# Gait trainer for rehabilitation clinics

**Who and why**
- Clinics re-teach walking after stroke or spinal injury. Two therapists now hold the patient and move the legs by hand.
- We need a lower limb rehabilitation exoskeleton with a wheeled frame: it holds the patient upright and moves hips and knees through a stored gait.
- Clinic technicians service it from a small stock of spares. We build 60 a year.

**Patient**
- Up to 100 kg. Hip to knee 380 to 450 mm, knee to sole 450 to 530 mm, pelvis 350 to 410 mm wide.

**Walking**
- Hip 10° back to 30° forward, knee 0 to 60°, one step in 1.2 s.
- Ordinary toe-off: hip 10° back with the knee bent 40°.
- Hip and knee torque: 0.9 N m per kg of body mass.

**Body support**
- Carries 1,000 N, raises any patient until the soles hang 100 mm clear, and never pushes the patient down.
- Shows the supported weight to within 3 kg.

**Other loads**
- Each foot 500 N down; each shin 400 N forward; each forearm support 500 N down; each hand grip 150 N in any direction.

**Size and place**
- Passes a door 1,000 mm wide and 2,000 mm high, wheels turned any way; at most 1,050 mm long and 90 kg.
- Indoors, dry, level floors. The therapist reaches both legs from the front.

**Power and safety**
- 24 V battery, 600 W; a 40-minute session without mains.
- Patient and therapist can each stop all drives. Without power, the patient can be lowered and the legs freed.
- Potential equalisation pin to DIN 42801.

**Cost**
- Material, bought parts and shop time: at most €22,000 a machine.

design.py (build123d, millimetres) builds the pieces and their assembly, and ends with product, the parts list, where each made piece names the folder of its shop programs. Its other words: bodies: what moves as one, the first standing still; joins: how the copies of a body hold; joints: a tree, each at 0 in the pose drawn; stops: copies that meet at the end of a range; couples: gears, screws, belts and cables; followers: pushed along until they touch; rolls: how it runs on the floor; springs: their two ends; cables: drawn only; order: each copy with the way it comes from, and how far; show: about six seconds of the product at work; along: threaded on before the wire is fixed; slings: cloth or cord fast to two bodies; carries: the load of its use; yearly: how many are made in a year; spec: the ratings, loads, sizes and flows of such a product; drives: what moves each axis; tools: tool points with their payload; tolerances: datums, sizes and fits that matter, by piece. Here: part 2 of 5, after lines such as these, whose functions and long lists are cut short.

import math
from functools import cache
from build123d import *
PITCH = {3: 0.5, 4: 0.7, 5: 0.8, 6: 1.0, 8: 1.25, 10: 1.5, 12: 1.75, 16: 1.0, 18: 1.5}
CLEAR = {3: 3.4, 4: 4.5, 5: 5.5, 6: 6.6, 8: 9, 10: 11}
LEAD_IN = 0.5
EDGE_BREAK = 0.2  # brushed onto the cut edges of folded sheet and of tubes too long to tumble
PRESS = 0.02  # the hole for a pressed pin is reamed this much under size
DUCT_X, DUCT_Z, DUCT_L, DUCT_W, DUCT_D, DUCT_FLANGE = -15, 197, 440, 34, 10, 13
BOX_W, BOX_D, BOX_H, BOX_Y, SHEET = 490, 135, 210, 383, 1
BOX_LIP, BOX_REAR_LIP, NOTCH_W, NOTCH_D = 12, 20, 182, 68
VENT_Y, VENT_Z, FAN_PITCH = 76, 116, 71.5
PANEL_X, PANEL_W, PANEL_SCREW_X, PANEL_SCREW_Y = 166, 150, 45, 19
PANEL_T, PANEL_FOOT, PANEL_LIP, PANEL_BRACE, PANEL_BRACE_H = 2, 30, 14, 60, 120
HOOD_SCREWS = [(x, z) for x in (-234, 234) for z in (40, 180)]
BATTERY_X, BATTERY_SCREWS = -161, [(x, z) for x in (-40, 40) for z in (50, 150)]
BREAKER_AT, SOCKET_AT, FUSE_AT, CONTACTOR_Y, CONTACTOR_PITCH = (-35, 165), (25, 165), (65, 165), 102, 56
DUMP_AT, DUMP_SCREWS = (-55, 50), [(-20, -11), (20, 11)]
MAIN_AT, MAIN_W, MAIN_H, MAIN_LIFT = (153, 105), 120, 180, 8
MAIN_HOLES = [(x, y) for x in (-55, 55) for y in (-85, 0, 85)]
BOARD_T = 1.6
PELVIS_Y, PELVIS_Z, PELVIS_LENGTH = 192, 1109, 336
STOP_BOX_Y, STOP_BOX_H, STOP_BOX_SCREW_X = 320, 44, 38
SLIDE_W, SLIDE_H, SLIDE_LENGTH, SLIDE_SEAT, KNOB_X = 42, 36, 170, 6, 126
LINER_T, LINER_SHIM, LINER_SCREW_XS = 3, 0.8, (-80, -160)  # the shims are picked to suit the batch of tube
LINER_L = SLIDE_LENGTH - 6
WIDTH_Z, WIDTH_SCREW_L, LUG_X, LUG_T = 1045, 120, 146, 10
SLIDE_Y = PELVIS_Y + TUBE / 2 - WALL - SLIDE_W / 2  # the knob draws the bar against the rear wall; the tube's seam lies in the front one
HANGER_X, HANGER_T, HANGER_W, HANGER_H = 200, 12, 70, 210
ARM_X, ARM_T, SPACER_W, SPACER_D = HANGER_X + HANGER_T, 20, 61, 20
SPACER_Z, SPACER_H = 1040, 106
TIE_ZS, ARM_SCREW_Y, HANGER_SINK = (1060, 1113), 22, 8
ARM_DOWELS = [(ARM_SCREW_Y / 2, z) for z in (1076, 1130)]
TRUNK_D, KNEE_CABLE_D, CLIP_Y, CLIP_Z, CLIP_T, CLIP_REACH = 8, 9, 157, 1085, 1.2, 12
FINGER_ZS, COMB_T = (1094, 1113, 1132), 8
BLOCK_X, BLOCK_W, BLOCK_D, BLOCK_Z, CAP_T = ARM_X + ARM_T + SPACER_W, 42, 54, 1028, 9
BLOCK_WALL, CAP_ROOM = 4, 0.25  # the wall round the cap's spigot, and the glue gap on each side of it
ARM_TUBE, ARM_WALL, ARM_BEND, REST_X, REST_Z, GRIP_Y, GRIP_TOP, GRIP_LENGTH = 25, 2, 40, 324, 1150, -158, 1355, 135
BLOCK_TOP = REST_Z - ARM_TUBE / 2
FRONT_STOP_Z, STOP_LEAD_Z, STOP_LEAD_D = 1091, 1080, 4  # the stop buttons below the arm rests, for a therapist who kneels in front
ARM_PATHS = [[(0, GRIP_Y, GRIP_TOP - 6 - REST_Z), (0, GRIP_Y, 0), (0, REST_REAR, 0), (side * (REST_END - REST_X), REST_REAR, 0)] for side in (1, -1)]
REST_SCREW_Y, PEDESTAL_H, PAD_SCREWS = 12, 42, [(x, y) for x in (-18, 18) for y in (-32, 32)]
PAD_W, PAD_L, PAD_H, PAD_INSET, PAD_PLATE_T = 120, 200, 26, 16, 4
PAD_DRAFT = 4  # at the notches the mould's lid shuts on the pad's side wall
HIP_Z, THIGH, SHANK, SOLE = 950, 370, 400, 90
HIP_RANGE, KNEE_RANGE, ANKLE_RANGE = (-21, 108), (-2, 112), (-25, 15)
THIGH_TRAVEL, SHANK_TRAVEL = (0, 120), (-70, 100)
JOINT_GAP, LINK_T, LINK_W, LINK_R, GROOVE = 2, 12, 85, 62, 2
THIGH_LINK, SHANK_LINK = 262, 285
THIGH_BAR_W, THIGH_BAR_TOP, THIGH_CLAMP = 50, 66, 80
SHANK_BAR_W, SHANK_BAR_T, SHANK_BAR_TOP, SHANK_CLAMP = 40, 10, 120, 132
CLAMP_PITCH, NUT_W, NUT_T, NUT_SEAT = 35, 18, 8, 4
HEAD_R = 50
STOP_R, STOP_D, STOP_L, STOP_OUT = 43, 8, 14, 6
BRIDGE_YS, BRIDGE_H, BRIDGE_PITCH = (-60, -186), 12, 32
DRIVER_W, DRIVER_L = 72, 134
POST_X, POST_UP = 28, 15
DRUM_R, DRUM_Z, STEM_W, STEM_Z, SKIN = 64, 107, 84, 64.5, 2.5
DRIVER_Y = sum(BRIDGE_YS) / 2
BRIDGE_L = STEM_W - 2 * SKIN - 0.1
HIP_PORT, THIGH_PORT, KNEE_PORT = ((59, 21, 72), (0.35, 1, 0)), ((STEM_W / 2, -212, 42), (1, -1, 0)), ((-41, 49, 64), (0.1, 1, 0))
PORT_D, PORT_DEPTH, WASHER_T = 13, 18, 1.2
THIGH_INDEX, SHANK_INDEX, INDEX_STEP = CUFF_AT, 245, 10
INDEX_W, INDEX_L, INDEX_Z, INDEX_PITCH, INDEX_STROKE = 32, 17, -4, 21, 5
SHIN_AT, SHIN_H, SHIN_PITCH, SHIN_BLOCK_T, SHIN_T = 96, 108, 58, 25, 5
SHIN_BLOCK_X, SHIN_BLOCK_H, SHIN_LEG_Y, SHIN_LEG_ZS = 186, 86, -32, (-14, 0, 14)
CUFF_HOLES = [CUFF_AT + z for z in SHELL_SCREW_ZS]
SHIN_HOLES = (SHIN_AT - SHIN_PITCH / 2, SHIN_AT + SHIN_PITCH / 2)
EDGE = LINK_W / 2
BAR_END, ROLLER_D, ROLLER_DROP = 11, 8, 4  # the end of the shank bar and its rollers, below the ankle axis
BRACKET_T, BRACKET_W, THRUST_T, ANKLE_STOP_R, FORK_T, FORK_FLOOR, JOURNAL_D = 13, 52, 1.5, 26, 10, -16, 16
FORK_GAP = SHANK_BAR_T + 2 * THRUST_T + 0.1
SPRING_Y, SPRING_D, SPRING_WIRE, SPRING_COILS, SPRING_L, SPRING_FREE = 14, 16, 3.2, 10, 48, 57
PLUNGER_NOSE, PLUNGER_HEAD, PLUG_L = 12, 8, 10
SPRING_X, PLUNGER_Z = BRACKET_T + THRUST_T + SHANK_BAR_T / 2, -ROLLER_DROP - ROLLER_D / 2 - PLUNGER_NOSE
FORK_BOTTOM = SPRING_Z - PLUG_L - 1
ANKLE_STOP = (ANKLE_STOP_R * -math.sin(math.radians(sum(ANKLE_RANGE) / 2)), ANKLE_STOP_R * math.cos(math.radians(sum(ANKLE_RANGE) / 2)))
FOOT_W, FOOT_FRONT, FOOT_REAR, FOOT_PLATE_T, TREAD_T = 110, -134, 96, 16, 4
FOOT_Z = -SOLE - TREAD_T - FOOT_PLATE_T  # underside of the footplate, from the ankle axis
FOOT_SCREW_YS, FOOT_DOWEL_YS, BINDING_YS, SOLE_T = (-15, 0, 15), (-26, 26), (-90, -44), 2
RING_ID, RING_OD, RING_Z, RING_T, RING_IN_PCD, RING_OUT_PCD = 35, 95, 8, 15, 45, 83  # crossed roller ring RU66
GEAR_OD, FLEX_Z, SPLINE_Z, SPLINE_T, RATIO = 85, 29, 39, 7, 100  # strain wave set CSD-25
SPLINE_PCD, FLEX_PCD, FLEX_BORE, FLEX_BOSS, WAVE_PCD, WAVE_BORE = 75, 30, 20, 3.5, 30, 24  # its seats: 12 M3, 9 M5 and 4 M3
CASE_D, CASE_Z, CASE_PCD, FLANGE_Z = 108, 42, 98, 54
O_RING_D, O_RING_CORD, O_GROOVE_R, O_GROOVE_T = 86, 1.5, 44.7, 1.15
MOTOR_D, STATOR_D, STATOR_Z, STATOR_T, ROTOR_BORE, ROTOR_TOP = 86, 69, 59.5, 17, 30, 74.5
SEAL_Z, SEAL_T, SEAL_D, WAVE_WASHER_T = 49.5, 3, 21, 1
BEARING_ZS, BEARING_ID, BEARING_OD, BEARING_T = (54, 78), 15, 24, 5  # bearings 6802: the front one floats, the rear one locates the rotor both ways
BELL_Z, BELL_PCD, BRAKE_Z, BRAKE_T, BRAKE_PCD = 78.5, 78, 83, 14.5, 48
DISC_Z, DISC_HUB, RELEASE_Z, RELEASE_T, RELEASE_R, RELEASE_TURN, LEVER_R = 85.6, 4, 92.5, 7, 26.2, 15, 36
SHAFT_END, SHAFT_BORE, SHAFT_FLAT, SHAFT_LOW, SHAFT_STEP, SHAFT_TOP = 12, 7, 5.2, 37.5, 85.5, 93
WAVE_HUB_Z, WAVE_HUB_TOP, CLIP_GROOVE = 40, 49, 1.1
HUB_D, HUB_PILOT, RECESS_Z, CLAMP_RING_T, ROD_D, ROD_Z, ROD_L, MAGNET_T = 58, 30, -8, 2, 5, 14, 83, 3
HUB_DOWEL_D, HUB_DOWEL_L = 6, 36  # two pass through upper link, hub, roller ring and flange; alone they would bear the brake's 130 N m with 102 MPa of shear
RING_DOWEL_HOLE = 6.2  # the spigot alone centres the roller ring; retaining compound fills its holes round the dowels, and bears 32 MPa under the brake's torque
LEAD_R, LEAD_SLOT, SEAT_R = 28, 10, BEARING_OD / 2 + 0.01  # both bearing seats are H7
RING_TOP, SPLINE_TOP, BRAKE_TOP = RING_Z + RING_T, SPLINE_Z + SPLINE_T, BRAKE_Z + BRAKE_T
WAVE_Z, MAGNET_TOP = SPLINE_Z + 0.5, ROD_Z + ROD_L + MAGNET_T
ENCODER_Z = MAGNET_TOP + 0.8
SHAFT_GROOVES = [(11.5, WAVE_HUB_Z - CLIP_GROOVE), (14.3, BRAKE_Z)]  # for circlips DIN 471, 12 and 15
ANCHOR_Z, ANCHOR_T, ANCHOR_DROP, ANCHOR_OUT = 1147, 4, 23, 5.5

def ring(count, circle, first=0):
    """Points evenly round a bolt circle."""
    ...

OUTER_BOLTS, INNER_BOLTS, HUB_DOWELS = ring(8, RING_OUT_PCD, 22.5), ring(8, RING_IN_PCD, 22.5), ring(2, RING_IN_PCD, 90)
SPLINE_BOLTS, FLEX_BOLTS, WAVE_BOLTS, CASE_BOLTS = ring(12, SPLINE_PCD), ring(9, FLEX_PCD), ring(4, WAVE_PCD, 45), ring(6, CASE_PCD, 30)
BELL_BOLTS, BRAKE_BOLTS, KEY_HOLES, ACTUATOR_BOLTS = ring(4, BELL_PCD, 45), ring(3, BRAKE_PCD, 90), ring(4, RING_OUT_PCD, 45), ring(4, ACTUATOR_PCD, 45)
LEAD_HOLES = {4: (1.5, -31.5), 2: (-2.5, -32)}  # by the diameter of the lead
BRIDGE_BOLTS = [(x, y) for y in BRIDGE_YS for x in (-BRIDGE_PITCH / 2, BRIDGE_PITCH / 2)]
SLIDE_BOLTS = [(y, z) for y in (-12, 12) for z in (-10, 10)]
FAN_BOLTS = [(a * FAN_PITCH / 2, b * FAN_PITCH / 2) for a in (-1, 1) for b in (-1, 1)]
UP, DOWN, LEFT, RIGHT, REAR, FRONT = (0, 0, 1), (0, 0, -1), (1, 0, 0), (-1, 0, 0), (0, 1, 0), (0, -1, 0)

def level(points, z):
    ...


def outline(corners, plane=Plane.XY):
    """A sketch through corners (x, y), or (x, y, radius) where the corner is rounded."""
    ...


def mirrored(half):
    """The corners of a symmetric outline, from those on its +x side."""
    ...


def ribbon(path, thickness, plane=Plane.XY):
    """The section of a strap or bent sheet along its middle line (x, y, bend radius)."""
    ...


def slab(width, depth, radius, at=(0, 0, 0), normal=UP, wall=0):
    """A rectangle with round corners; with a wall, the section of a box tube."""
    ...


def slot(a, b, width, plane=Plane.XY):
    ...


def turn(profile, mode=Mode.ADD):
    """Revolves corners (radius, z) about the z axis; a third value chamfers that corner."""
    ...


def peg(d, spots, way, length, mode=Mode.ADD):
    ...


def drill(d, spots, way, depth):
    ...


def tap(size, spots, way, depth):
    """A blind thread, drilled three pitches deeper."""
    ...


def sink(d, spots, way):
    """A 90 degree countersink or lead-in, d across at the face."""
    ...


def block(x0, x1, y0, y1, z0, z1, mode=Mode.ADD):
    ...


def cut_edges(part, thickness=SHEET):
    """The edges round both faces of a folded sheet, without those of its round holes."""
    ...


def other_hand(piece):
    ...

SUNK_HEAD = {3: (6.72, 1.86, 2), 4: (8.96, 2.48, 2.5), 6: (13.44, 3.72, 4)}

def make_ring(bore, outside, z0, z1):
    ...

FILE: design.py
def make_box_panel(brushed=True):
    """A pan, open to the rear. Its side flanges stand on the tray, and brace it and the hood's lips against a heel."""
    mid, bend, zone, front, top = PANEL_T / 2, 1.5 * PANEL_T, 2 * PANEL_T, SHEET + 0.2, BOX_H - 3.5
    x, y, low, high = PANEL_W / 2 - mid, front + mid, SHEET + zone + PANEL_T, top - zone - PANEL_T
    with BuildPart() as part:
        extrude(ribbon([(PANEL_LIP, top - mid), (y, top - mid, bend), (y, SHEET + mid, bend), (PANEL_FOOT, SHEET + mid)], PANEL_T, Plane.YZ), PANEL_W / 2 - zone - mid, dir=LEFT, both=True)
        extrude(ribbon([(-x, PANEL_LIP), (-x, y, bend), (x, y, bend), (x, PANEL_LIP)], PANEL_T, Plane.XY.offset(low)), high - low, dir=UP)
        for s in (1, -1):
            brace = [(PANEL_LIP, SHEET), (PANEL_BRACE, SHEET, 2), (PANEL_LIP, PANEL_BRACE_H)]
            extrude(outline(brace, Plane.YZ.offset(s * x)), mid, dir=LEFT, both=True)
        drill(CLEAR[6], [(s * PANEL_SCREW_X, PANEL_SCREW_Y, SHEET) for s in (1, -1)], UP, PANEL_T)
        if brushed:
            chamfer(cut_edges(part, PANEL_T), EDGE_BREAK)
    return part.part


def make_box_hood(brushed=True):
    mid, bend = SHEET / 2, 1.5 * SHEET
    x, top, zone = BOX_W / 2 - mid, BOX_H - mid, 2 * SHEET
    with BuildPart() as part:
        extrude(ribbon([(-x, 0.5), (-x, top, bend), (x, top, bend), (x, 0.5)], SHEET, Plane.XZ.offset(-zone)), BOX_D - 2 * zone, dir=REAR)
        for s in (1, -1):
            ends = [(s * (BOX_W / 2 - BOX_LIP), mid), (s * x, mid, bend), (s * x, BOX_D - mid, bend), (s * (BOX_W / 2 - BOX_REAR_LIP), BOX_D - mid)]
            extrude(ribbon(ends, SHEET, Plane.XY.offset(0.5)), BOX_H - zone - 2.5, dir=UP)
        extrude(ribbon([(mid, BOX_H - BOX_LIP), (mid, top, bend), (20, top)], SHEET, Plane.YZ), BOX_W / 2 - BOX_LIP - 0.5, dir=LEFT, both=True)
        extrude(slab(NOTCH_W, 2 * NOTCH_D, 3, (0, 0, BOX_H)), 20, dir=DOWN, mode=Mode.SUBTRACT)
        for width, depth in ((DUCT_W + 2 * DUCT_FLANGE + 2, 3), (DUCT_W + 4, DUCT_D + 1)):  # the hood lifts off along the cable duct
            extrude(slab(width, 2 * depth, 1, (DUCT_X, NOTCH_D, BOX_H)), SHEET, dir=DOWN, mode=Mode.SUBTRACT)
        with BuildSketch(Plane((BOX_W / 2, VENT_Y, VENT_Z), x_dir=REAR, z_dir=LEFT)):
            for radius, count in ((10, 3), (19, 6), (28, 8), (37, 10)):
                span = 360 / count - math.degrees(8 / radius)
                for k in range(count):
                    SlotArc(Edge.make_circle(radius, start_angle=360 * k / count, end_angle=360 * k / count + span), 4)
        extrude(amount=-SHEET, mode=Mode.SUBTRACT)
        drill(4, [(BOX_W / 2, VENT_Y + y, VENT_Z + z) for y, z in FAN_BOLTS], RIGHT, SHEET)
        drill(CLEAR[4], [(x, BOX_D, z) for x, z in HOOD_SCREWS], FRONT, SHEET)
        if brushed:  # the lips' short ends lie in the corner reliefs, out of a finger's reach
            in_relief = lambda at: abs(at.X) > BOX_W / 2 - BOX_REAR_LIP and at.Z > BOX_H - BOX_LIP and abs(at.Y - BOX_D / 2) > BOX_D / 2 - zone + EDGE_BREAK
            chamfer([edge for edge in cut_edges(part) if not in_relief(edge.center())], EDGE_BREAK)
    return part.part


def make_battery():
    with BuildPart() as part:
        extrude(slab(128, 110, 6, (0, -55, 7.5)), 178)
        block(-60, 60, -55, -8, SHEET, 7.5)
        peg(10, [(50, y, 185.5) for y in (-22, -42)], UP, 6)
        drill(5, [(x, 0, z) for x, z in BATTERY_SCREWS], FRONT, 11)
    return part.part


def make_contactor():
    with BuildPart() as part:
        extrude(slab(70, 30, 6), 8)
        extrude(slab(42, 40, 4), 52)
        peg(8, [(x, 0, 52) for x in (-11, 11)], UP, 8)
        drill(4, [(s * CONTACTOR_PITCH / 2, 0, 0) for s in (1, -1)], UP, 8)
    return part.part


def make_breaker():
    """Stands behind the wall; z = 0 is the wall's inner face."""
    with BuildPart() as part:
        extrude(slab(50, 20, 2), 36, dir=DOWN)
        peg(8, [(x, 0, -36) for x in (-15, 15)], DOWN, 6)
        turn([(0, 0), (8, 0), (8, 8), (3, 8), (4, 22, 2), (0, 22)])
    return part.part


def make_dump_resistor():
    with BuildPart() as part:
        extrude(slab(50, 30, 3), 3)
        block(-25, 25, -7.5, 7.5, 3, 16)
        drill(3, level(DUMP_SCREWS, 0), UP, 3)
    return part.part


def make_charge_fuse():
    with BuildPart() as part:
        turn([(0, -42), (8, -42), (8, 0), (12, 0), (12, 4, 1), (6, 4), (6, 12, 1), (0, 12)])
    return part.part


def make_charge_socket():
    with BuildPart() as part:
        turn([(0, -20), (8, -20), (8, 0), (10, 0), (10, 6, 0.5), (6, 6), (6, -6), (0, -6)])
    return part.part


def make_fan():
    with BuildPart() as part:
        extrude(slab(80, 80, 4), 25)
        drill(76, [(0, 0, 0)], UP, 25)
        peg(30, [(0, 0, 1)], UP, 24)
        with Locations((0, 0, 24)):
            Box(78, 4, 2)
            Box(4, 78, 2)
        drill(4.3, level(FAN_BOLTS, 0), UP, 25)
    return part.part


def make_main_board():
    with BuildPart() as part:
        extrude(slab(MAIN_W, MAIN_H, 2), BOARD_T)
        drill(3.2, level(MAIN_HOLES, 0), UP, BOARD_T)
    return part.part


# ---------------------------------------------------------------- pelvic arms and arm rests
def make_slide_bar():
    """x = 0 is the pelvic arm's inner face; the bar's end stands in the arm's pocket."""
    length = SLIDE_LENGTH + SLIDE_SEAT
    with BuildPart() as part:
        extrude(slab(length, SLIDE_W, 1, (SLIDE_SEAT - length / 2, 0, 0)), SLIDE_H / 2, both=True)
        extrude(slab(40, 26, 6.5, (-48, 0, 0)), SLIDE_H, both=True, mode=Mode.SUBTRACT)
        extrude(slab(48, 26, 6.5, (-124, 0, 0)), SLIDE_H, both=True, mode=Mode.SUBTRACT)
        chamfer(part.edges().filter_by(Axis.Z, reverse=True).filter_by(lambda e: abs(e.center().Z) > 1), 0.9)
        tap(8, [(SLIDE_SEAT, y, z) for y, z in SLIDE_BOLTS], RIGHT, 24)
        tap(8, [(KNOB_X - ARM_X, SLIDE_W / 2, 0)], FRONT, 20)
        for s in (1, -1):
            tap(3, [(x, 0, s * SLIDE_H / 2) for x in LINER_SCREW_XS], (0, 0, -s), 7)
    return part.part


def liner(thickness):
    with BuildPart() as part:
        extrude(slab(LINER_L, SLIDE_W - 4, 4, (LINER_L / 2 - SLIDE_LENGTH, 0, 0)), thickness)
        drill(CLEAR[3], [(x, 0, 0) for x in LINER_SCREW_XS], UP, thickness)
    return part.part


def make_liner_shim():
    return liner(LINER_SHIM)


def make_slide_liner():
    with BuildPart() as part:
        add(liner(LINER_T))
        sink(SUNK_HEAD[3][0] + 1, [(x, 0, LINER_T) for x in LINER_SCREW_XS], DOWN)
    return part.part


def make_star_knob(size, length):
    with BuildPart() as part:  # DIN 6336 with a stud
        turn([(0, -length), (size / 2, -length, size / 10), (size / 2, 0), (9, 0), (9, 12), (20, 14), (20, 25, 2), (0, 25)])
        drill(11, level(ring(7, 43), 12), UP, 13)
    return part.part


def make_pelvic_arm():
    """Lies in its own xy plane: x toward the rear from the hip axis, y up from the beam's middle. Each face has a pocket for the slide bar, so that it serves both sides."""
    low, high, rear, screw = SPACER_Z - PELVIS_Z, SPACER_Z + SPACER_H - 4 - PELVIS_Z, SLIDE_Y + 27, WIDTH_Z - PELVIS_Z
    with BuildPart() as part:
        extrude(outline([(-SPACER_D / 2, low, 2), (45, low, 20), (150, -25, 40), (PELVIS_Y - 18, -25, 7), (PELVIS_Y - 12, screw - 12, 10), (PELVIS_Y + 12, screw - 12, 10), (rear, -25, 20),
                         (rear, 25, 6), (150, 25, 40), (45, high, 40), (-SPACER_D / 2, high, 2)]), ARM_T, dir=UP)
        extrude(outline([(42, -50, 7), (145, -9, 7), (145, 11, 7), (42, 16, 7)]), ARM_T, dir=UP, mode=Mode.SUBTRACT)
        for z in (0, ARM_T - SLIDE_SEAT):
            extrude(slab(SLIDE_W + 0.06, SLIDE_H + 0.06, 1, (SLIDE_Y, 0, z)), SLIDE_SEAT, mode=Mode.SUBTRACT)
            drill(6.4, [(SLIDE_Y + a * (SLIDE_W / 2 - 2), b * (SLIDE_H / 2 - 2), z) for a in (1, -1) for b in (1, -1)], UP, SLIDE_SEAT)
        drill(CLEAR[8], [(SLIDE_Y + a, b, 0) for a, b in SLIDE_BOLTS] + [(0, z - PELVIS_Z, 0) for z in TIE_ZS], UP, ARM_T)
        drill(8, [(ARM_SCREW_Y, z - PELVIS_Z, 0) for z in TIE_ZS], UP, ARM_T)
        drill(8 - PRESS, [(y, z - PELVIS_Z, 0) for y, z in ARM_DOWELS], UP, ARM_T)
        drill(10.1, [(PELVIS_Y, screw, 0)], UP, ARM_T)
        drill(5, [(CLIP_Y, CLIP_Z + CLIP_REACH - PELVIS_Z, 0)], UP, ARM_T)
        tap(4, [(-SPACER_D / 2, z - PELVIS_Z, ARM_T / 2) for z in FINGER_ZS[::2]], LEFT, 10)
    return part.part


def stop_groove(travel, radius, middle, z):
    """The arc in which a joint's stop pin runs."""
    half = (travel[1] - travel[0]) / 2 - math.degrees(0.2 / radius)
    with BuildSketch(Plane.XY.offset(z)) as sketch:
        SlotArc(Edge.make_circle(radius, start_angle=middle - half, end_angle=middle + half), STOP_D + 0.4)
    return sketch.sketch


def output_seat(travel):
    """What the hanger and the thigh bar share: the seat for a drive's hub, and the stop groove."""
    inner = -JOINT_GAP - HANGER_T
    drill(HUB_D + 2, [(0, 0, inner)], UP, RECESS_Z - inner)
    drill(HUB_PILOT, [(0, 0, inner)], UP, HANGER_T)
    sink(HUB_PILOT + 2 * LEAD_IN, [(0, 0, -JOINT_GAP)], DOWN)
    drill(CLEAR[4], level(INNER_BOLTS, inner), UP, HANGER_T)
    drill(HUB_DOWEL_D + 0.02, level(HUB_DOWELS, inner), UP, HANGER_T)
    drill(4, level(KEY_HOLES, inner), UP, HANGER_T)  # a key reaches the roller ring's screws through these; bright screws close them
    extrude(stop_groove(travel, STOP_R, 270, -JOINT_GAP), STOP_OUT - JOINT_GAP + 1, dir=DOWN, mode=Mode.SUBTRACT)


def keyhole(radius, stem, z):
    """A round head on a stem, blended where they meet."""
    with BuildSketch(Plane.XY.offset(z)) as sketch:
        Circle(radius)
        add(outline(stem))
        fillet([v for v in sketch.vertices() if abs(math.hypot(v.X, v.Y) - radius) < 1e-3 and abs(v.Y) > 1], 12)
    return sketch.sketch


def make_left_hip_hanger():
    """In the frame of the hip drive: z outward, y up."""
    with BuildPart() as part:
        extrude(keyhole(HEAD_R, mirrored([(HANGER_W / 2, 0), (HANGER_W / 2, 190, 30), (30, HANGER_H, 12)]), -JOINT_GAP), HANGER_T, dir=DOWN)
        output_seat(HIP_RANGE)
        spots = [(x, z - HIP_Z, -JOINT_GAP - HANGER_T) for x in (0, ARM_SCREW_Y) for z in TIE_ZS]
        drill(CLEAR[8], spots, UP, HANGER_T)
        drill(14, spots, UP, HANGER_SINK)
        drill(8.02, [(y, z - HIP_Z, -JOINT_GAP) for y, z in ARM_DOWELS], DOWN, HANGER_T)
        drill(8, [(0, ANCHOR_Z - HIP_Z, -JOINT_GAP)], DOWN, HANGER_T)  # for the hip strap's anchor
        tap(3, [(-HANGER_W / 2, z - HIP_Z, -JOINT_GAP - HANGER_T / 2) for z in FINGER_ZS], LEFT, 7)
    return part.part


def make_right_hip_hanger():
    return other_hand(make_left_hip_hanger())


def make_comb():
    """x outward from the hanger, y up from the middle finger."""
    with BuildPart() as part:
        with BuildSketch() as sketch:
            add(outline([(0, -29, 2), (25, -29, 3), (25, 29, 3), (0, 29, 2)]))
            for z in FINGER_ZS:
                add(slot((20, z - FINGER_ZS[1]), (35, z - FINGER_ZS[1]), 9))
            fillet([v for v in sketch.vertices() if abs(v.X - 25) < 1e-3 and abs(v.Y) < 24], 2.1)
        extrude(amount=COMB_T)
        drill(CLEAR[4], [(ARM_T / 2, z - FINGER_ZS[1], 0) for z in FINGER_ZS[::2]], UP, COMB_T)
    return part.part


def make_rest_spacer():
    with BuildPart() as part:
        block(0, SPACER_W, -SPACER_D / 2, SPACER_D / 2, 0, SPACER_H)
        drill(CLEAR[8], [(0, 0, z - SPACER_Z) for z in TIE_ZS], LEFT, SPACER_W)
        drill(3.5, [(45, -SPACER_D / 2, z) for z in (SPACER_H - 6, SPACER_H - 15, 12)], REAR, SPACER_D)
    return part.part


def block_plan(inset, z):
    x, y = BLOCK_W - inset, BLOCK_D / 2 - inset
    return outline([(inset, -y, 6), (x, -y, 10 - inset / 2), (x, y, 10 - inset / 2), (inset, y, 6)], Plane.XY.offset(z))


def make_side_block():
    height = BLOCK_TOP - BLOCK_Z
    with BuildPart() as part:
        extrude(block_plan(0, 0), height, dir=UP)
        extrude(block_plan(BLOCK_WALL, 0), 20, dir=UP, mode=Mode.SUBTRACT)
        for s in (1, -1):  # seams that rise from the cap
            extrude(slot((9, 1.5), (9, 24), 1.4, Plane.XZ.offset(s * BLOCK_D / 2)), 0.3, dir=(0, s, 0), mode=Mode.SUBTRACT)
        tap(8, [(0, 0, z - BLOCK_Z) for z in TIE_ZS], LEFT, 17)
        tap(6, [(REST_X - BLOCK_X, s * REST_SCREW_Y, height) for s in (1, -1)], DOWN, 16)
        for s in (1, -1):  # for the stop box; the block serves both sides, and short screws close the holes that face the rear
            tap(4, [(BLOCK_W / 2, s * BLOCK_D / 2, FRONT_STOP_Z + t * STOP_BOX_SCREW_X - BLOCK_Z) for t in (1, -1)], (0, -s, 0), 9)
        tap(5, [(BLOCK_W, 0, STOP_LEAD_Z + CLIP_REACH - BLOCK_Z)], RIGHT, 9)
    return part.part


def make_block_cap():
    with BuildPart() as part:
        extrude(block_plan(0, -0.6), CAP_T - 0.6, dir=DOWN)
        fillet(part.faces().sort_by(Axis.Z)[0].edges(), 5)
        extrude(block_plan(1.5, -0.6), 0.6, dir=UP)
        with Locations((BLOCK_W / 2, 0, -CAP_T)):
            Cone(10, 15, 3, align=(Align.CENTER, Align.CENTER, Align.MAX))
        drill(3, [(BLOCK_W / 2, -BLOCK_D / 2, -3)], REAR, 1.5)
        extrude(block_plan(BLOCK_WALL + CAP_ROOM, 0), 10, dir=UP)
        extrude(block_plan(6.5, -5), 15, dir=UP, mode=Mode.SUBTRACT)
    return part.part


def arm_tube(corners):
    """From the grip down, back over the side block, and inward behind the patient; the origin lies over the block."""
    with BuildPart() as part:
        with BuildLine() as path:
            FilletPolyline(*corners, radius=ARM_BEND)
        with BuildSketch(Plane(corners[0], z_dir=DOWN)):
            Circle(ARM_TUBE / 2)
            Circle(ARM_TUBE / 2 - ARM_WALL, mode=Mode.SUBTRACT)
        sweep(path=path.line)
        drill(CLEAR[6], [(0, s * REST_SCREW_Y, ARM_TUBE) for s in (1, -1)], DOWN, 2 * ARM_TUBE)
    return part.part


def make_left_arm_tube():
    return arm_tube(ARM_PATHS[0])


def make_right_arm_tube():
    return arm_tube(ARM_PATHS[1])


def make_grip():
    with BuildPart() as part:
        revolve(outline([(0, 0), (14.5, 0, 11), (14.5, -GRIP_LENGTH, 1), (12.1, -GRIP_LENGTH), (12.1, -6), (0, -6)], Plane.XZ), Axis.Z)
    return part.part


def make_pad_pedestal():
    """Straddles the arm tube; z = 0 is the tube's underside."""
    with BuildPart() as part:
        turn([(0, 0.3), (22, 0.3, LEAD_IN), (22, 28), (27, PEDESTAL_H - 4), (42, PEDESTAL_H - 4, LEAD_IN), (42, PEDESTAL_H, LEAD_IN), (0, PEDESTAL_H)])
        block(-ARM_TUBE / 2 - 0.1, ARM_TUBE / 2 + 0.1, -30, 30, 0, ARM_TUBE, Mode.SUBTRACT)
        spots = [(0, s * REST_SCREW_Y, PEDESTAL_H) for s in (1, -1)]
        drill(CLEAR[6], spots, DOWN, PEDESTAL_H - ARM_TUBE)
        drill(11, spots, DOWN, 6.5)
        drill(CLEAR[4], level(PAD_SCREWS, PEDESTAL_H), DOWN, 4)
    return part.part


def pad_plan(inset):
    x, y = PAD_W / 2 - inset, PAD_L / 2 - inset
    return outline([(-PAD_INSET + a * x, b * y, 58 - inset) for a, b in ((1, -1), (1, 1), (-1, 1), (-1, -1))])


def make_pad_plate():
    with BuildPart() as part:
        extrude(pad_plan(14), PAD_PLATE_T, dir=UP)
        drill(4, level(PAD_SCREWS, 0), UP, PAD_PLATE_T)
    return part.part


def pad_body():
    with BuildPart() as part:
        extrude(pad_plan(0), PAD_H, dir=UP, taper=PAD_DRAFT)
        fillet(part.faces().sort_by(Axis.Z)[-1].edges(), 12)
    return part.part


def moulded_pad():
    with BuildPart() as part:
        add(pad_body())
        extrude(pad_plan(13.8), PAD_PLATE_T, dir=UP, taper=2, mode=Mode.SUBTRACT)
        for x in (-PAD_INSET - PAD_W / 2, PAD_W / 2 - PAD_INSET):  # notches for forearm straps
            for y in (-46, 46):
                extrude(slab(18, 36, 4, (x, y, 0)), 15, dir=UP, taper=2, mode=Mode.SUBTRACT)
    return part.part


def make_arm_pad():
    with BuildPart() as part:
        add(moulded_pad())
        drill(10, [(PAD_W / 2 - PAD_INSET, 0, 11)], RIGHT, 6)
    return part.part


# ---------------------------------------------------------------- drive; z outward from the link's inner face, y up
def make_output_hub():
    spigot, pilot, top = RING_TOP - 1.5, FLEX_BORE / 2 - 0.01, FLEX_Z + FLEX_BOSS - 0.5
    with BuildPart() as part:
        turn([(0, RECESS_Z + 0.5), (HUB_PILOT / 2 - 0.01, RECESS_Z + 0.5, LEAD_IN), (HUB_PILOT / 2 - 0.01, -JOINT_GAP), (HUB_D / 2, -JOINT_GAP, LEAD_IN), (HUB_D / 2, RING_Z, LEAD_IN),
              (RING_ID / 2, RING_Z), (RING_ID / 2, spigot, LEAD_IN), (pilot, spigot), (pilot, top, LEAD_IN), (0, top)])
        drill(4.3, level(INNER_BOLTS, RING_Z), DOWN, RING_Z + JOINT_GAP)
        drill(HUB_DOWEL_D - PRESS, level(HUB_DOWELS, RING_Z), DOWN, RING_Z + JOINT_GAP)
        drill(ROD_D + 0.1, [(0, 0, top)], DOWN, top - ROD_Z)
    return part.part


def make_flexspline_flange():
    """Leads the torque from the flexspline's bolt circle out to the roller ring's; the hub's pilot centres it, and the hub's dowels key it."""
    with BuildPart() as part:
        turn([(FLEX_BORE / 2, RING_TOP, LEAD_IN), (HUB_D / 2, RING_TOP, LEAD_IN), (HUB_D / 2, FLEX_Z, LEAD_IN), (FLEX_BORE / 2, FLEX_Z, LEAD_IN)])
        drill(5, level(FLEX_BOLTS, FLEX_Z), DOWN, FLEX_Z - RING_TOP)
        drill(CLEAR[4], level(INNER_BOLTS, FLEX_Z), DOWN, FLEX_Z - RING_TOP)
        sink(SUNK_HEAD[4][0] + 0.4, level(INNER_BOLTS, FLEX_Z), DOWN)
        drill(HUB_DOWEL_D + 0.02, level(HUB_DOWELS, FLEX_Z), DOWN, FLEX_Z - RING_TOP)
    return part.part


def make_wave_hub():
    """Carries the wave generator on the rotor shaft's flat, between its shoulder and a circlip."""
    flat, r, relief = SHAFT_FLAT + 0.02, SHAFT_END / 2 + 0.01, 3.2
    with BuildPart() as part:
        turn([(r, WAVE_HUB_Z), (WAVE_BORE / 2 - 0.01, WAVE_HUB_Z, LEAD_IN), (WAVE_BORE / 2 - 0.01, SPLINE_TOP), (19.5, SPLINE_TOP, 0.3), (19.5, WAVE_HUB_TOP, 0.3), (r, WAVE_HUB_TOP)])
        block(flat, 7, -4, 4, WAVE_HUB_Z, WAVE_HUB_TOP)
        drill(relief, [(flat - relief / 2, s * 3, WAVE_HUB_Z) for s in (1, -1)], UP, WAVE_HUB_TOP - WAVE_HUB_Z)
        drill(CLEAR[3], level(WAVE_BOLTS, SPLINE_TOP), UP, WAVE_HUB_TOP - SPLINE_TOP)
        sink(SUNK_HEAD[3][0] + 0.4, level(WAVE_BOLTS, WAVE_HUB_TOP), DOWN)
    return part.part


def make_clamp_ring():
    with BuildPart() as part:
        peg(HUB_D, [(0, 0, RECESS_Z)], DOWN, CLAMP_RING_T)
        drill(HUB_PILOT, [(0, 0, RECESS_Z)], DOWN, CLAMP_RING_T)
        drill(CLEAR[4], level(INNER_BOLTS, RECESS_Z), DOWN, CLAMP_RING_T)
    return part.part

def make_gear_housing():
    with BuildPart() as part:
        turn([(RING_OD / 2, LINK_T + 0.1, LEAD_IN), (CASE_D / 2, LINK_T + 0.1, LEAD_IN), (CASE_D / 2, CASE_Z, LEAD_IN), (GEAR_OD / 2, CASE_Z, LEAD_IN), (GEAR_OD / 2, SPLINE_Z),
              (33.5, SPLINE_Z, LEAD_IN), (33.5, RING_TOP, LEAD_IN), (RING_OD / 2, RING_TOP)])
        tap(4, level(OUTER_BOLTS, RING_TOP), UP, 7.5)
        tap(3, level(SPLINE_BOLTS, SPLINE_Z), DOWN, 8)
        tap(4, level(CASE_BOLTS, CASE_Z), DOWN, 10)
    return part.part


def make_motor_housing():
    groove, front = O_GROOVE_R, BEARING_ZS[0]
    with BuildPart() as part:
        turn([(groove, CASE_Z), (CASE_D / 2, CASE_Z, LEAD_IN), (CASE_D / 2, FLANGE_Z, LEAD_IN), (MOTOR_D / 2, FLANGE_Z), (MOTOR_D / 2, BELL_Z, LEAD_IN),
              (STATOR_D / 2 + 0.02, BELL_Z, LEAD_IN), (STATOR_D / 2 + 0.02, STATOR_Z), (32.5, STATOR_Z), (32.5, front + BEARING_T), (SEAT_R, front + BEARING_T, LEAD_IN),
              (SEAT_R, front - WAVE_WASHER_T), (9.5, front - WAVE_WASHER_T), (9.5, SEAL_Z + SEAL_T), (SEAL_D / 2, SEAL_Z + SEAL_T), (SEAL_D / 2, SEAL_Z, LEAD_IN),
              (GEAR_OD / 2 + 0.02, SEAL_Z), (GEAR_OD / 2 + 0.02, CASE_Z + O_GROOVE_T, 0.3), (groove, CASE_Z + O_GROOVE_T)])
        drill(CLEAR[4], level(CASE_BOLTS, CASE_Z), UP, FLANGE_Z - CASE_Z)
        tap(3, level(BELL_BOLTS, BELL_Z), DOWN, 9)
    return part.part


def make_end_bell():
    """The rear bearing is shut in between its lip and the brake. The motor's leads are laid into the notch with their plugs on."""
    inner, lip = BELL_Z - 1.5, BEARING_ZS[1]
    with BuildPart() as part:
        turn([(10.5, inner, 0.3), (STATOR_D / 2, inner, LEAD_IN), (STATOR_D / 2, BELL_Z), (MOTOR_D / 2, BELL_Z, LEAD_IN), (MOTOR_D / 2, BRAKE_Z, LEAD_IN),
              (SEAT_R, BRAKE_Z, LEAD_IN), (SEAT_R, lip), (10.5, lip)])
        drill(CLEAR[3], level(BELL_BOLTS, BRAKE_Z), DOWN, BRAKE_Z - BELL_Z)
        drill(3, level(BRAKE_BOLTS, BRAKE_Z), DOWN, BRAKE_Z - inner)
        block(-LEAD_SLOT / 2, LEAD_SLOT / 2, -MOTOR_D / 2, -LEAD_R, inner, BRAKE_Z, Mode.SUBTRACT)
    return part.part


def make_rotor_shaft(spare=0, grooves=SHAFT_GROOVES):
    """spare: what the lathe leaves on the seats of bearings and seal, for grinding."""
    front, rear, seat = BEARING_ZS[0] + BEARING_T, BEARING_ZS[1], BEARING_ID / 2 + spare
    with BuildPart() as part:
        turn([(SHAFT_BORE / 2, SHAFT_LOW), (SHAFT_END / 2, SHAFT_LOW, LEAD_IN), (SHAFT_END / 2, WAVE_HUB_TOP), (seat, WAVE_HUB_TOP, LEAD_IN), (seat, front), (8.75, front), (8.75, STATOR_Z),
              (16.5, STATOR_Z), (16.5, STATOR_Z + 2), (ROTOR_BORE / 2 - 0.02, STATOR_Z + 2), (ROTOR_BORE / 2 - 0.02, ROTOR_TOP, LEAD_IN), (8.75, ROTOR_TOP), (8.75, rear), (seat, rear),
              (seat, SHAFT_STEP, LEAD_IN), (SHAFT_END / 2, SHAFT_STEP), (SHAFT_END / 2, SHAFT_TOP, LEAD_IN), (SHAFT_BORE / 2, SHAFT_TOP)])
        for d, z in grooves:
            add(make_ring(d, BEARING_ID + 1, z, z + CLIP_GROOVE), mode=Mode.SUBTRACT)
        block(SHAFT_FLAT, 7, -7, 7, SHAFT_LOW, WAVE_HUB_TOP, Mode.SUBTRACT)
        block(SHAFT_FLAT, 7, -7, 7, SHAFT_STEP, SHAFT_TOP, Mode.SUBTRACT)
    return part.part


def make_encoder_rod():
    with BuildPart() as part:
        peg(ROD_D, [(0, 0, 0)], UP, ROD_L)
    return part.part


def make_roller_ring_inner():
    with BuildPart() as part:
        turn([(RING_ID / 2, RING_Z, 0.6), (30, RING_Z), (33, RING_Z + 1), (33, RING_TOP - 1), (30, RING_TOP), (RING_ID / 2, RING_TOP, 0.6)])
        drill(4, level(INNER_BOLTS, RING_Z), UP, RING_T)
        drill(RING_DOWEL_HOLE, level(HUB_DOWELS, RING_Z), UP, RING_T)
    return part.part


def make_roller_ring_outer():
    with BuildPart() as part:
        turn([(33.03, RING_Z + 1), (36.5, RING_Z), (RING_OD / 2, RING_Z, 0.6), (RING_OD / 2, RING_TOP, 0.6), (36.5, RING_TOP), (33.03, RING_TOP - 1)])
        drill(CLEAR[4], level(OUTER_BOLTS, RING_Z), UP, RING_T)
    return part.part


def make_flexspline():
    bore, floor, boss = FLEX_BORE / 2, FLEX_Z + 0.5, FLEX_Z + FLEX_BOSS
    with BuildPart() as part:
        turn([(bore, FLEX_Z, 0.5), (20, FLEX_Z), (20, floor), (31.7, floor, 0.3), (31.7, SPLINE_TOP), (31, SPLINE_TOP), (31, floor + 1), (20, floor + 1), (20, boss), (bore, boss)])
        drill(CLEAR[5], level(FLEX_BOLTS, FLEX_Z), UP, FLEX_BOSS)
    return part.part


def make_circular_spline():
    with BuildPart() as part:
        turn([(31.8, SPLINE_Z), (GEAR_OD / 2 - 0.01, SPLINE_Z, LEAD_IN), (GEAR_OD / 2 - 0.01, SPLINE_TOP, LEAD_IN), (31.8, SPLINE_TOP)])
        drill(CLEAR[3], level(SPLINE_BOLTS, SPLINE_Z), UP, SPLINE_T)
    return part.part


def make_wave_generator():
    with BuildPart() as part:
        turn([(WAVE_BORE / 2, WAVE_Z), (30.9, WAVE_Z, 0.5), (30.9, SPLINE_TOP, 0.5), (WAVE_BORE / 2, SPLINE_TOP, 0.5)])
        drill(3, level(WAVE_BOLTS, WAVE_Z), UP, SPLINE_TOP - WAVE_Z)
    return part.part


def make_brake_body():
    """Its release ring turns in a groove; of the two notches for the ring's stop, one serves a left drive and one a right."""
    low, high = RELEASE_Z - RELEASE_T / 2 - 0.05, RELEASE_Z + RELEASE_T / 2 + 0.05
    with BuildPart() as part:
        turn([(11, BRAKE_Z), (28, BRAKE_Z, 0.5), (28, low), (RELEASE_R, low), (RELEASE_R, high), (28, high), (28, BRAKE_TOP, 0.5), (11, BRAKE_TOP),
              (11, DISC_Z + 2.6), (20.5, DISC_Z + 2.6), (20.5, DISC_Z - 0.1), (11, DISC_Z - 0.1)])
        drill(CLEAR[3], level(BRAKE_BOLTS, BRAKE_Z), UP, BRAKE_T)
        with BuildSketch(Plane.XY.offset(low)):
            for middle in (0, 180):
                SlotArc(Edge.make_circle(RELEASE_R, start_angle=middle - RELEASE_TURN / 2, end_angle=middle + RELEASE_TURN / 2), 3.04)
        extrude(amount=high - low, mode=Mode.SUBTRACT)
    return part.part


def make_release_ring():
    """Held over by hand, it lifts the armature on ramps, and the joint can be moved without power. It has no detent: let go, it springs back and the brake is on."""
    low = RELEASE_Z - RELEASE_T / 2
    with BuildPart() as part:
        add(make_ring(2 * RELEASE_R + 0.1, 56, low, low + RELEASE_T))
        peg(3, [(RELEASE_R, 0, low)], UP, RELEASE_T)
        block(27, LEVER_R, -5, 5, low, low + RELEASE_T)
        drill(5, [(LEVER_R, 0, RELEASE_Z)], RIGHT, 8)
    return part.part


def make_release_lever():
    """Is screwed in through a slot in the rear of the drum; z = 0 is its shoulder."""
    knob = DRUM_R + 2 - LEVER_R
    with BuildPart() as part:
        turn([(0, -7), (2.5, -7, LEAD_IN), (2.5, 0), (3, 0), (3, knob), (6, knob, 1), (6, knob + 11, 2), (0, knob + 11)])
    return part.part


def make_brake_disc():
    """Floats on the rotor shaft's flat."""
    with BuildPart() as part:
        turn([(SHAFT_END / 2 + 0.03, DISC_Z), (20, DISC_Z), (20, DISC_Z + 2.5), (9, DISC_Z + 2.5), (9, DISC_Z + DISC_HUB), (SHAFT_END / 2 + 0.03, DISC_Z + DISC_HUB)])
        block(SHAFT_FLAT + 0.03, 7, -4, 4, DISC_Z, DISC_Z + DISC_HUB)
    return part.part


def make_encoder_ring():
    """Its aluminium hub stops on the shaft's end, and holds the ring 0.5 clear of the brake; no steel stands round the output magnet."""
    low, bore = DISC_Z + DISC_HUB + 0.4, SHAFT_END / 2 + 0.02
    with BuildPart() as part:
        turn([(bore, low, 0.3), (8, low, 0.5), (8, BRAKE_TOP + 0.5), (13, BRAKE_TOP + 0.5), (13, MAGNET_TOP), (4.5, MAGNET_TOP), (4.5, SHAFT_TOP), (bore, SHAFT_TOP)])
    return part.part


def make_encoder():
    with BuildPart() as part:
        peg(56, [(0, 0, ENCODER_Z)], UP, BOARD_T)
        peg(6, level(BRAKE_BOLTS, BRAKE_TOP), UP, ENCODER_Z - BRAKE_TOP)
        block(-7, 7, -27, -21, ENCODER_Z - 3.2, ENCODER_Z)
        drill(CLEAR[3], level(BRAKE_BOLTS, BRAKE_TOP), UP, 8)
    return part.part


def make_o_ring():
    with BuildPart() as part:
        Torus((O_RING_D + O_RING_CORD) / 2, O_RING_CORD / 2)
    return part.part


def make_wave_washer():
    """Three waves; it preloads the rotor's bearings, and takes up the lengths of shaft and housing."""
    low, high = -0.05, WAVE_WASHER_T + 0.05
    with BuildPart() as part:
        extrude(ribbon([(-13, high), (-10.5, high, 4), (-5.5, low, 4), (5.5, high, 4), (10.5, low, 4), (13, low)], 0.25, Plane.XZ), 13, dir=REAR, both=True)
        turn([(10.2, -1), (11.8, -1), (11.8, 2), (10.2, 2)], Mode.INTERSECT)
    return part.part


def make_lead_grommet():
    with BuildPart() as part:  # set in silicone
        block(0.05 - LEAD_SLOT / 2, LEAD_SLOT / 2 - 0.05, 1 - MOTOR_D / 2, -LEAD_R, BELL_Z, BRAKE_Z)
        for d, (x, y) in LEAD_HOLES.items():
            drill(d + 0.1, [(x, y, BELL_Z)], UP, BRAKE_Z - BELL_Z)
    return part.part


def make_shaft_seal():
    r, top = SEAL_D / 2 + 0.02, SEAL_Z + SEAL_T
    with BuildPart() as part:
        turn([(7.5, SEAL_Z), (8.3, SEAL_Z), (8.3, top - 1), (r - 1, top - 1), (r - 1, SEAL_Z), (r, SEAL_Z), (r, top, 0.3), (8, top), (7.5, SEAL_Z + 1)])
    return part.part


@cache
def make_bearing_ring(outer):
    with BuildPart() as part:
        race = [(9, 1.5), (10, 2.5), (9, 3.5)]
        turn([(9, 0.3), (10.5, 0), (12, 0, 0.3), (12, 5, 0.3), (10.5, 5), (9, 4.7), *race[::-1]] if outer else
             [(7.5, 0, 0.3), (8.95, 0), *[(r - 0.05, z) for r, z in race], (8.95, 5), (7.5, 5, 0.3)])
    return part.part


def make_driver_board():
    with BuildPart() as part:
        extrude(slab(DRIVER_W, DRIVER_L, 2), BOARD_T)
        drill(3.2, [(x, y - DRIVER_Y, 0) for x, y in BRIDGE_BOLTS], UP, BOARD_T)
    return part.part


def make_board_bridge():
    """Spans the nut plate's track, and carries the driver board and the cover."""
    with BuildPart() as part:
        extrude(outline(mirrored([(8, 1.5), (9.5, 0), (BRIDGE_L / 2, 0), (BRIDGE_L / 2, BRIDGE_H)]), Plane.XZ), 4, dir=REAR, both=True)
        drill(CLEAR[3], [(s * BRIDGE_PITCH / 2, 0, 0) for s in (1, -1)], UP, BRIDGE_H)
        for s in (1, -1):
            tap(3, [(s * BRIDGE_L / 2, 0, 8)], (-s, 0, 0), 7)
    return part.part


# ---------------------------------------------------------------- legs
def stop_spot(travel, side):
    """Where the stop pin stands in a link; for the knee, give the side negated."""
    angle = math.radians(sum(travel) / 2)
    return (side * STOP_R * math.sin(angle), -STOP_R * math.cos(angle))


def link(length, bar, clamp, slide, travel, cuff_holes, index):
    """The plate that carries a drive, with a track for the bar below."""
    top, bottom = -clamp - slide[0], -clamp - CLAMP_PITCH - slide[1]
    with BuildPart() as part:
        extrude(keyhole(LINK_R, mirrored([(LINK_W / 2, 0), (LINK_W / 2, -length, 12)]), 0), LINK_T, dir=UP)
        drill(68, [(0, 0, 0)], UP, LINK_T)
        drill(RING_OD, [(0, 0, RING_Z)], UP, LINK_T)
        turn([(0, LINK_T - LEAD_IN), (RING_OD / 2, LINK_T - LEAD_IN), (RING_OD / 2 + LEAD_IN, LINK_T), (0, LINK_T)], Mode.SUBTRACT)
        drill(CLEAR[4], level(OUTER_BOLTS, 0), UP, RING_Z)
        drill(7.5, level(OUTER_BOLTS, 0), UP, 4.2)
        drill(STOP_D - PRESS, level([stop_spot(travel, s) for s in (1, -1)], 0), UP, RING_Z)
        extrude(outline(mirrored([(bar / 2 + 0.1, top + 14, 4.2), (bar / 2 + 0.1, -length - 10)])), GROOVE, dir=UP, mode=Mode.SUBTRACT)
        extrude(slot((0, top - 0.2), (0, bottom + 0.2), 8.4), LINK_T, dir=UP, mode=Mode.SUBTRACT)
        extrude(slot((0, top), (0, bottom - 0.2), NUT_W + 0.4, Plane.XY.offset(NUT_SEAT)), LINK_T, dir=UP, mode=Mode.SUBTRACT)
        drill(3, level(BRIDGE_BOLTS + [(s * POST_X, POST_UP - length) for s in (1, -1)], 0), UP, LINK_T)
        block(-EDGE, EDGE, -index - INDEX_W / 2 - 0.1, -index + INDEX_W / 2 + 0.1, 0, GROOVE, Mode.SUBTRACT)  # seat of the index block
        drill(4, [(s * (bar + 1 + INDEX_L) / 2, t * INDEX_PITCH / 2 - index, 0) for s in (1, -1) for t in (1, -1)], UP, LINK_T)
        for s in (1, -1):
            tap(5, [(s * LINK_W / 2, -y, LINK_T / 2) for y in cuff_holes], (-s, 0, 0), 11)
    return part.part


def make_thigh_link():
    return link(THIGH_LINK, THIGH_BAR_W, THIGH_CLAMP, THIGH_TRAVEL, HIP_RANGE, CUFF_HOLES, THIGH_INDEX)


def make_shank_link():
    with BuildPart() as part:
        add(link(SHANK_LINK, SHANK_BAR_W, SHANK_CLAMP, SHANK_TRAVEL, KNEE_RANGE, SHIN_HOLES, SHANK_INDEX))
        drill(6, [(s * SHIN_LEG_Y, z - SHIN_AT, 0) for s in (1, -1) for z in SHIN_LEG_ZS], UP, LINK_T)
    return part.part


def length_scale(bar, travel, index, link_end, face):
    """A hole in each edge of a bar for every step of the index pin, and on its outer face a tick that is read at the link's end."""
    steps = range(travel[0], travel[1] + 1, INDEX_STEP)
    for s in (1, -1):
        drill(4.2, [(s * bar / 2, index + step, face - GROOVE + INDEX_Z) for step in steps], (-s, 0, 0), 6)
    with BuildSketch(Plane.XY.offset(face)) as ticks:
        for step in steps:
            with Locations((0, link_end + step)):
                SlotOverall(10 if step % 50 else 18, 1.4)
    extrude(ticks.sketch, 0.3, dir=DOWN, mode=Mode.SUBTRACT)


def make_thigh_bar():
    """In the frame of the knee drive."""
    inner = -JOINT_GAP - HANGER_T
    with BuildPart() as part:
        extrude(keyhole(HEAD_R, mirrored([(THIGH_BAR_W / 2, 0), (THIGH_BAR_W / 2, THIGH - THIGH_BAR_TOP - 1, 6)]), -JOINT_GAP), HANGER_T, dir=DOWN)
        output_seat(KNEE_RANGE)
        extrude(slot((0, 44), (0, 72), 8.4, Plane.XY.offset(inner)), 3, dir=UP, mode=Mode.SUBTRACT)
        spots = [(0, THIGH - THIGH_CLAMP - k * CLAMP_PITCH, inner) for k in (0, 1)]
        drill(8.4, spots, UP, HANGER_T)
        drill(15, spots, UP, HANGER_T - SHANK_BAR_T)
        length_scale(THIGH_BAR_W, THIGH_TRAVEL, THIGH - THIGH_INDEX, THIGH - THIGH_LINK, -JOINT_GAP)
    return part.part


def make_shank_bar():
    """The origin is on the ankle axis, in the bar's inner face. Its end falls away to both sides by the ankle's swing, so that only its rollers touch the plungers."""
    half, swing = SHANK_BAR_W / 2, math.radians(-ANKLE_RANGE[0])
    tip = -BAR_END / math.cos(swing)
    with BuildPart() as part:
        extrude(outline(mirrored([(0, tip, BAR_END), (half, tip + half * math.tan(swing)), (half, SHANK - SHANK_BAR_TOP - 1, 6)])), SHANK_BAR_T, dir=UP)
        drill(12, [(0, 0, 0)], UP, SHANK_BAR_T)
        drill(ROLLER_D + 0.04, [(s * SPRING_Y, -ROLLER_DROP, 0) for s in (1, -1)], UP, SHANK_BAR_T)
        extrude(stop_groove(ANKLE_RANGE, ANKLE_STOP_R, 90, 0), STOP_OUT - THRUST_T + 1, dir=UP, mode=Mode.SUBTRACT)
        drill(8.4, [(0, SHANK - SHANK_CLAMP - k * CLAMP_PITCH, 0) for k in (0, 1)], UP, SHANK_BAR_T)
        length_scale(SHANK_BAR_W, SHANK_TRAVEL, SHANK - SHANK_INDEX, SHANK - SHANK_LINK, SHANK_BAR_T)
    return part.part


def make_index_block():
    """z points along the index pin, away from the bar; x outward."""
    with BuildPart() as part:
        block(INDEX_Z - GROOVE, GROOVE - INDEX_Z, -INDEX_W / 2, INDEX_W / 2, -INDEX_L, 0)
        drill(8, [(0, 0, 0)], DOWN, INDEX_L)
        drill(CLEAR[4], [(INDEX_Z - GROOVE, s * INDEX_PITCH / 2, -INDEX_L / 2) for s in (1, -1)], LEFT, LINK_T)
    return part.part


def make_index_body():
    with BuildPart() as part:
        turn([(2.05, -INDEX_L), (4, -INDEX_L, LEAD_IN), (4, 0), (5, 0), (5, 10), (2.05, 10), (2.05, 2 + INDEX_STROKE), (3.05, 2 + INDEX_STROKE), (3.05, 0), (2.05, 0)])
    return part.part


def make_index_pin():
    """Holds the leg below it while the length screws are slack."""
    tip = -INDEX_L - INDEX_STROKE
    with BuildPart() as part:
        turn([(0, tip), (2, tip, 0.4), (2, 0), (3, 0), (3, 2), (2, 2), (2, 10.2), (8, 10.2), (8, 21, 2), (0, 21)])
    return part.part


def make_nut_plate():
    with BuildPart() as part:
        extrude(slot((0, 0), (0, -CLAMP_PITCH), NUT_W), NUT_T, dir=UP)
        drill(8, [(0, -k * CLAMP_PITCH, 0) for k in (0, 1)], UP, NUT_T)
    return part.part


def cover_body(length, inset):
    """The drum and the stem that runs down the link."""
    with BuildPart() as part:
        extrude(outline(mirrored([(STEM_W / 2 - inset, 0), (STEM_W / 2 - inset, inset - length, 13 - inset)]), Plane.XY.offset(LINK_T - inset)), STEM_Z - LINK_T, dir=UP)
        fillet([e for e in part.faces().sort_by(Axis.Z)[-1].edges() if e.center().Y < -1], 10 - inset)
        r, top = DRUM_R - inset, DRUM_Z - inset
        revolve(outline([(0, LINK_T - inset), (r, LINK_T - inset), (r, top - 7, 9 - inset), (r - 8, top, 6 - inset), (0, top)], Plane.XZ), Axis.Z)
        if not inset:
            seam = [e for e in part.edges() if all(abs(math.hypot(p.X, p.Y) - r) < 0.01 and p.Y < -1 and p.Z < STEM_Z + 0.01 for p in (e @ 0, e @ 0.5, e @ 1)) and (e @ 0.5).Z > LINK_T + 1]
            fillet(seam, 6)
    return part.part


def port_boss(start, way):
    with BuildPart() as part:
        peg(PORT_D + 5, [start], way, 40)
    return part.part


def cover(length, ports):
    """A left cover: the rear is its +x."""
    with BuildPart() as part:
        add(cover_body(length, 0))
        add(cover_body(length, SKIN), mode=Mode.SUBTRACT)
        turn([(53, DRUM_Z - 0.8), (54, DRUM_Z - 0.8), (54, DRUM_Z), (53, DRUM_Z)], Mode.SUBTRACT)
        drill(CLEAR[3], [(-STEM_W, BRIDGE_YS[0], LINK_T + 8)], LEFT, 2 * STEM_W)
        drill(CLEAR[3], [(POST_X, POST_UP - length, STEM_Z + 1)], DOWN, SKIN + 2)
        reach = DRUM_R * math.tan(math.radians(RELEASE_TURN / 2))  # slot for the brake's release lever
        extrude(slot((-reach, RELEASE_Z), (reach, RELEASE_Z), 7, Plane.YZ.offset(DRUM_R)), 2 * SKIN, dir=RIGHT, mode=Mode.SUBTRACT)
        for at, way in ports:
            start = Vector(at) - Vector(way).normalized() * PORT_DEPTH
            add(port_boss(start, way) & cover_body(length, SKIN / 2))
            drill(PORT_D, [start], way, 40)
    return part.part


@cache
def make_left_thigh_cover():
    return cover(THIGH_LINK, [HIP_PORT, THIGH_PORT])


@cache
def make_left_shank_cover():
    return cover(SHANK_LINK, [KNEE_PORT])


def make_right_thigh_cover():
    return other_hand(make_left_thigh_cover())


def make_right_shank_cover():
    return other_hand(make_left_shank_cover())


def make_left_foot_bracket():
    """A fork round the shank bar, with a bush in each cheek; the origin is on the ankle axis, in the inner face, and +x is outward.
    Each spring presses its plunger against a seat, so the foot is held level with 6.4 N m before either gives."""
    half, tab, width = BRACKET_W / 2, FOOT_DOWEL_YS[1] + 7, BRACKET_T + FORK_GAP + FORK_T
    bores, middle = [(SPRING_X, s * SPRING_Y, FORK_BOTTOM) for s in (1, -1)], FOOT_Z + FOOT_PLATE_T / 2
    with BuildPart() as part:
        extrude(outline(mirrored([(tab, FOOT_Z, 3), (tab, FOOT_Z + 14, 3), (half, FOOT_Z + 20, 7), (half, FORK_BOTTOM)]), Plane.YZ), FORK_T, dir=LEFT)
        extrude(outline(mirrored([(half, FORK_BOTTOM), (half, ANKLE_STOP_R + 12, 20)]), Plane.YZ), BRACKET_T, dir=LEFT)
        extrude(outline(mirrored([(half, FORK_BOTTOM), (half, JOURNAL_D + 1, 18)]), Plane.YZ), width, dir=LEFT)
        block(BRACKET_T, BRACKET_T + FORK_GAP, -half, half, FORK_FLOOR, JOURNAL_D + 2, Mode.SUBTRACT)
        drill(JOURNAL_D + 2, [(0, 0, 0)], LEFT, width)
        drill(STOP_D - PRESS, [(0, *ANKLE_STOP)], LEFT, BRACKET_T)
        drill(8.1, bores, UP, FORK_FLOOR - FORK_BOTTOM)
        drill(18 - PITCH[18], bores, UP, PLUNGER_Z - FORK_BOTTOM)
        drill(18, bores, UP, PLUG_L + 6)
        drill(CLEAR[6], [(0, y, middle) for y in FOOT_SCREW_YS], LEFT, FORK_T)
        drill(6.02, [(0, y, middle) for y in FOOT_DOWEL_YS], LEFT, FORK_T)
    return part.part


def make_right_foot_bracket():
    return other_hand(make_left_foot_bracket())


def foot_plan(inset, z):
    x, toe, heel = FOOT_W / 2 - inset, FOOT_FRONT + inset, FOOT_REAR - inset
    return outline(mirrored([(x - 12, toe, 12), (x, toe + 22, 20), (x, heel, 30)]), Plane.XY.offset(z))


def make_footplate():
    with BuildPart() as part:
        extrude(foot_plan(0, 0), FOOT_PLATE_T, dir=UP)
        for y0, y1 in ((-114, -32), (32, 80)):  # pockets underneath
            extrude(slab(70, y1 - y0, 12, (0, (y0 + y1) / 2, 0)), 11, mode=Mode.SUBTRACT)
        for s in (1, -1):
            tap(6, [(s * FOOT_W / 2, y, FOOT_PLATE_T / 2) for y in FOOT_SCREW_YS], (-s, 0, 0), 17)
            drill(6 - PRESS, [(s * FOOT_W / 2, y, FOOT_PLATE_T / 2) for y in FOOT_DOWEL_YS], (-s, 0, 0), 12)
            tap(5, [(s * FOOT_W / 2, y, FOOT_PLATE_T / 2) for y in BINDING_YS], (-s, 0, 0), 11)
    return part.part


def make_tread():
    with BuildPart() as part:
        extrude(foot_plan(2, 0), TREAD_T, dir=UP)
        for y in range(-112, 81, 16):
            extrude(slot((-30, y), (30, y), 7), TREAD_T, dir=UP, mode=Mode.SUBTRACT)
    return part.part


def make_sole():
    with BuildPart() as part:
        extrude(foot_plan(2, 0), SOLE_T, dir=UP)
    return part.part


def make_ankle_pin():
    """Its head is the inner journal. The ankle screw clamps it, the shank bar and the ring that is the outer journal into one axle."""
    head, end = -THRUST_T - BRACKET_T + 0.5, SHANK_BAR_T + 11.5
    with BuildPart() as part:
        turn([(0, head), (JOURNAL_D / 2, head, 1), (JOURNAL_D / 2, 0), (5.99, 0), (5.99, end, LEAD_IN), (0, end)])
        tap(8, [(0, 0, end)], DOWN, 16)
    return part.part


def make_ankle_plunger():
    with BuildPart() as part:  # DIN 6321
        turn([(0, -PLUNGER_HEAD), (SPRING_D / 2, -PLUNGER_HEAD, LEAD_IN), (SPRING_D / 2, 0), (4, 0), (4, PLUNGER_NOSE, 0.4), (0, PLUNGER_NOSE)])
    return part.part


def make_ankle_spring():
    with BuildPart() as part:
        peg(SPRING_D, [(0, 0, 0)], UP, SPRING_L)
        drill(SPRING_D - 2 * SPRING_WIRE, [(0, 0, 0)], UP, SPRING_L)
    return part.part


def binding_path(height, grow=0):
    x, top = FOOT_W / 2 + 1.5 + grow, height + grow
    return [(-x, 0), (-x, top - 34 - grow / 2, 36 + grow), (0, top + 2, 42 + grow), (x, top - 34 - grow / 2, 36 + grow), (x, 0)]


def make_binding(height):
    """A ladder strap with its instep pad, over the foot; z = 0 is the footplate's underside."""
    with BuildPart() as part:
        extrude(ribbon(binding_path(height), 3, Plane.XZ), 10, dir=REAR, both=True)
        pad = ribbon(binding_path(height, -3), 6, Plane.XZ) & outline(mirrored([(70, height - 52), (70, height + 20)]), Plane.XZ)
        extrude(pad, 17, dir=REAR, both=True)
        drill(CLEAR[5], [(-FOOT_W, 0, FOOT_PLATE_T / 2)], LEFT, 2 * FOOT_W)
    return part.part


def make_ratchet():
    """Stands on the outer leg of a binding; x away from the strap, z up."""
    with BuildPart() as part:
        extrude(outline([(0, -20), (9, -20, 3), (15, -4, 4), (13, 12, 4), (-2, 34, 1), (-4, 32), (3, 14), (0, 8)], Plane.XZ), 12, dir=REAR, both=True)
        block(3, 16, -8, 8, -15, 2, Mode.SUBTRACT)
        peg(7, [(8, -13, -7)], REAR, 26)
    return part.part


# ---------------------------------------------------------------- cuffs; x as on the left leg, y rearward from the link's middle
def strap(path, thickness, width, plane=Plane.XY):
    extrude(ribbon(path, thickness, plane), width / 2, dir=plane.z_dir, both=True)


def round_ends(part, near, radius):
    """Rounds the two corners at the end of a strap."""
    fillet(sorted(part.edges().filter_by(lambda e: e.length < 9 and e.geom_type == GeomType.LINE), key=lambda e: (e.center() - Vector(near)).length)[:2], radius)
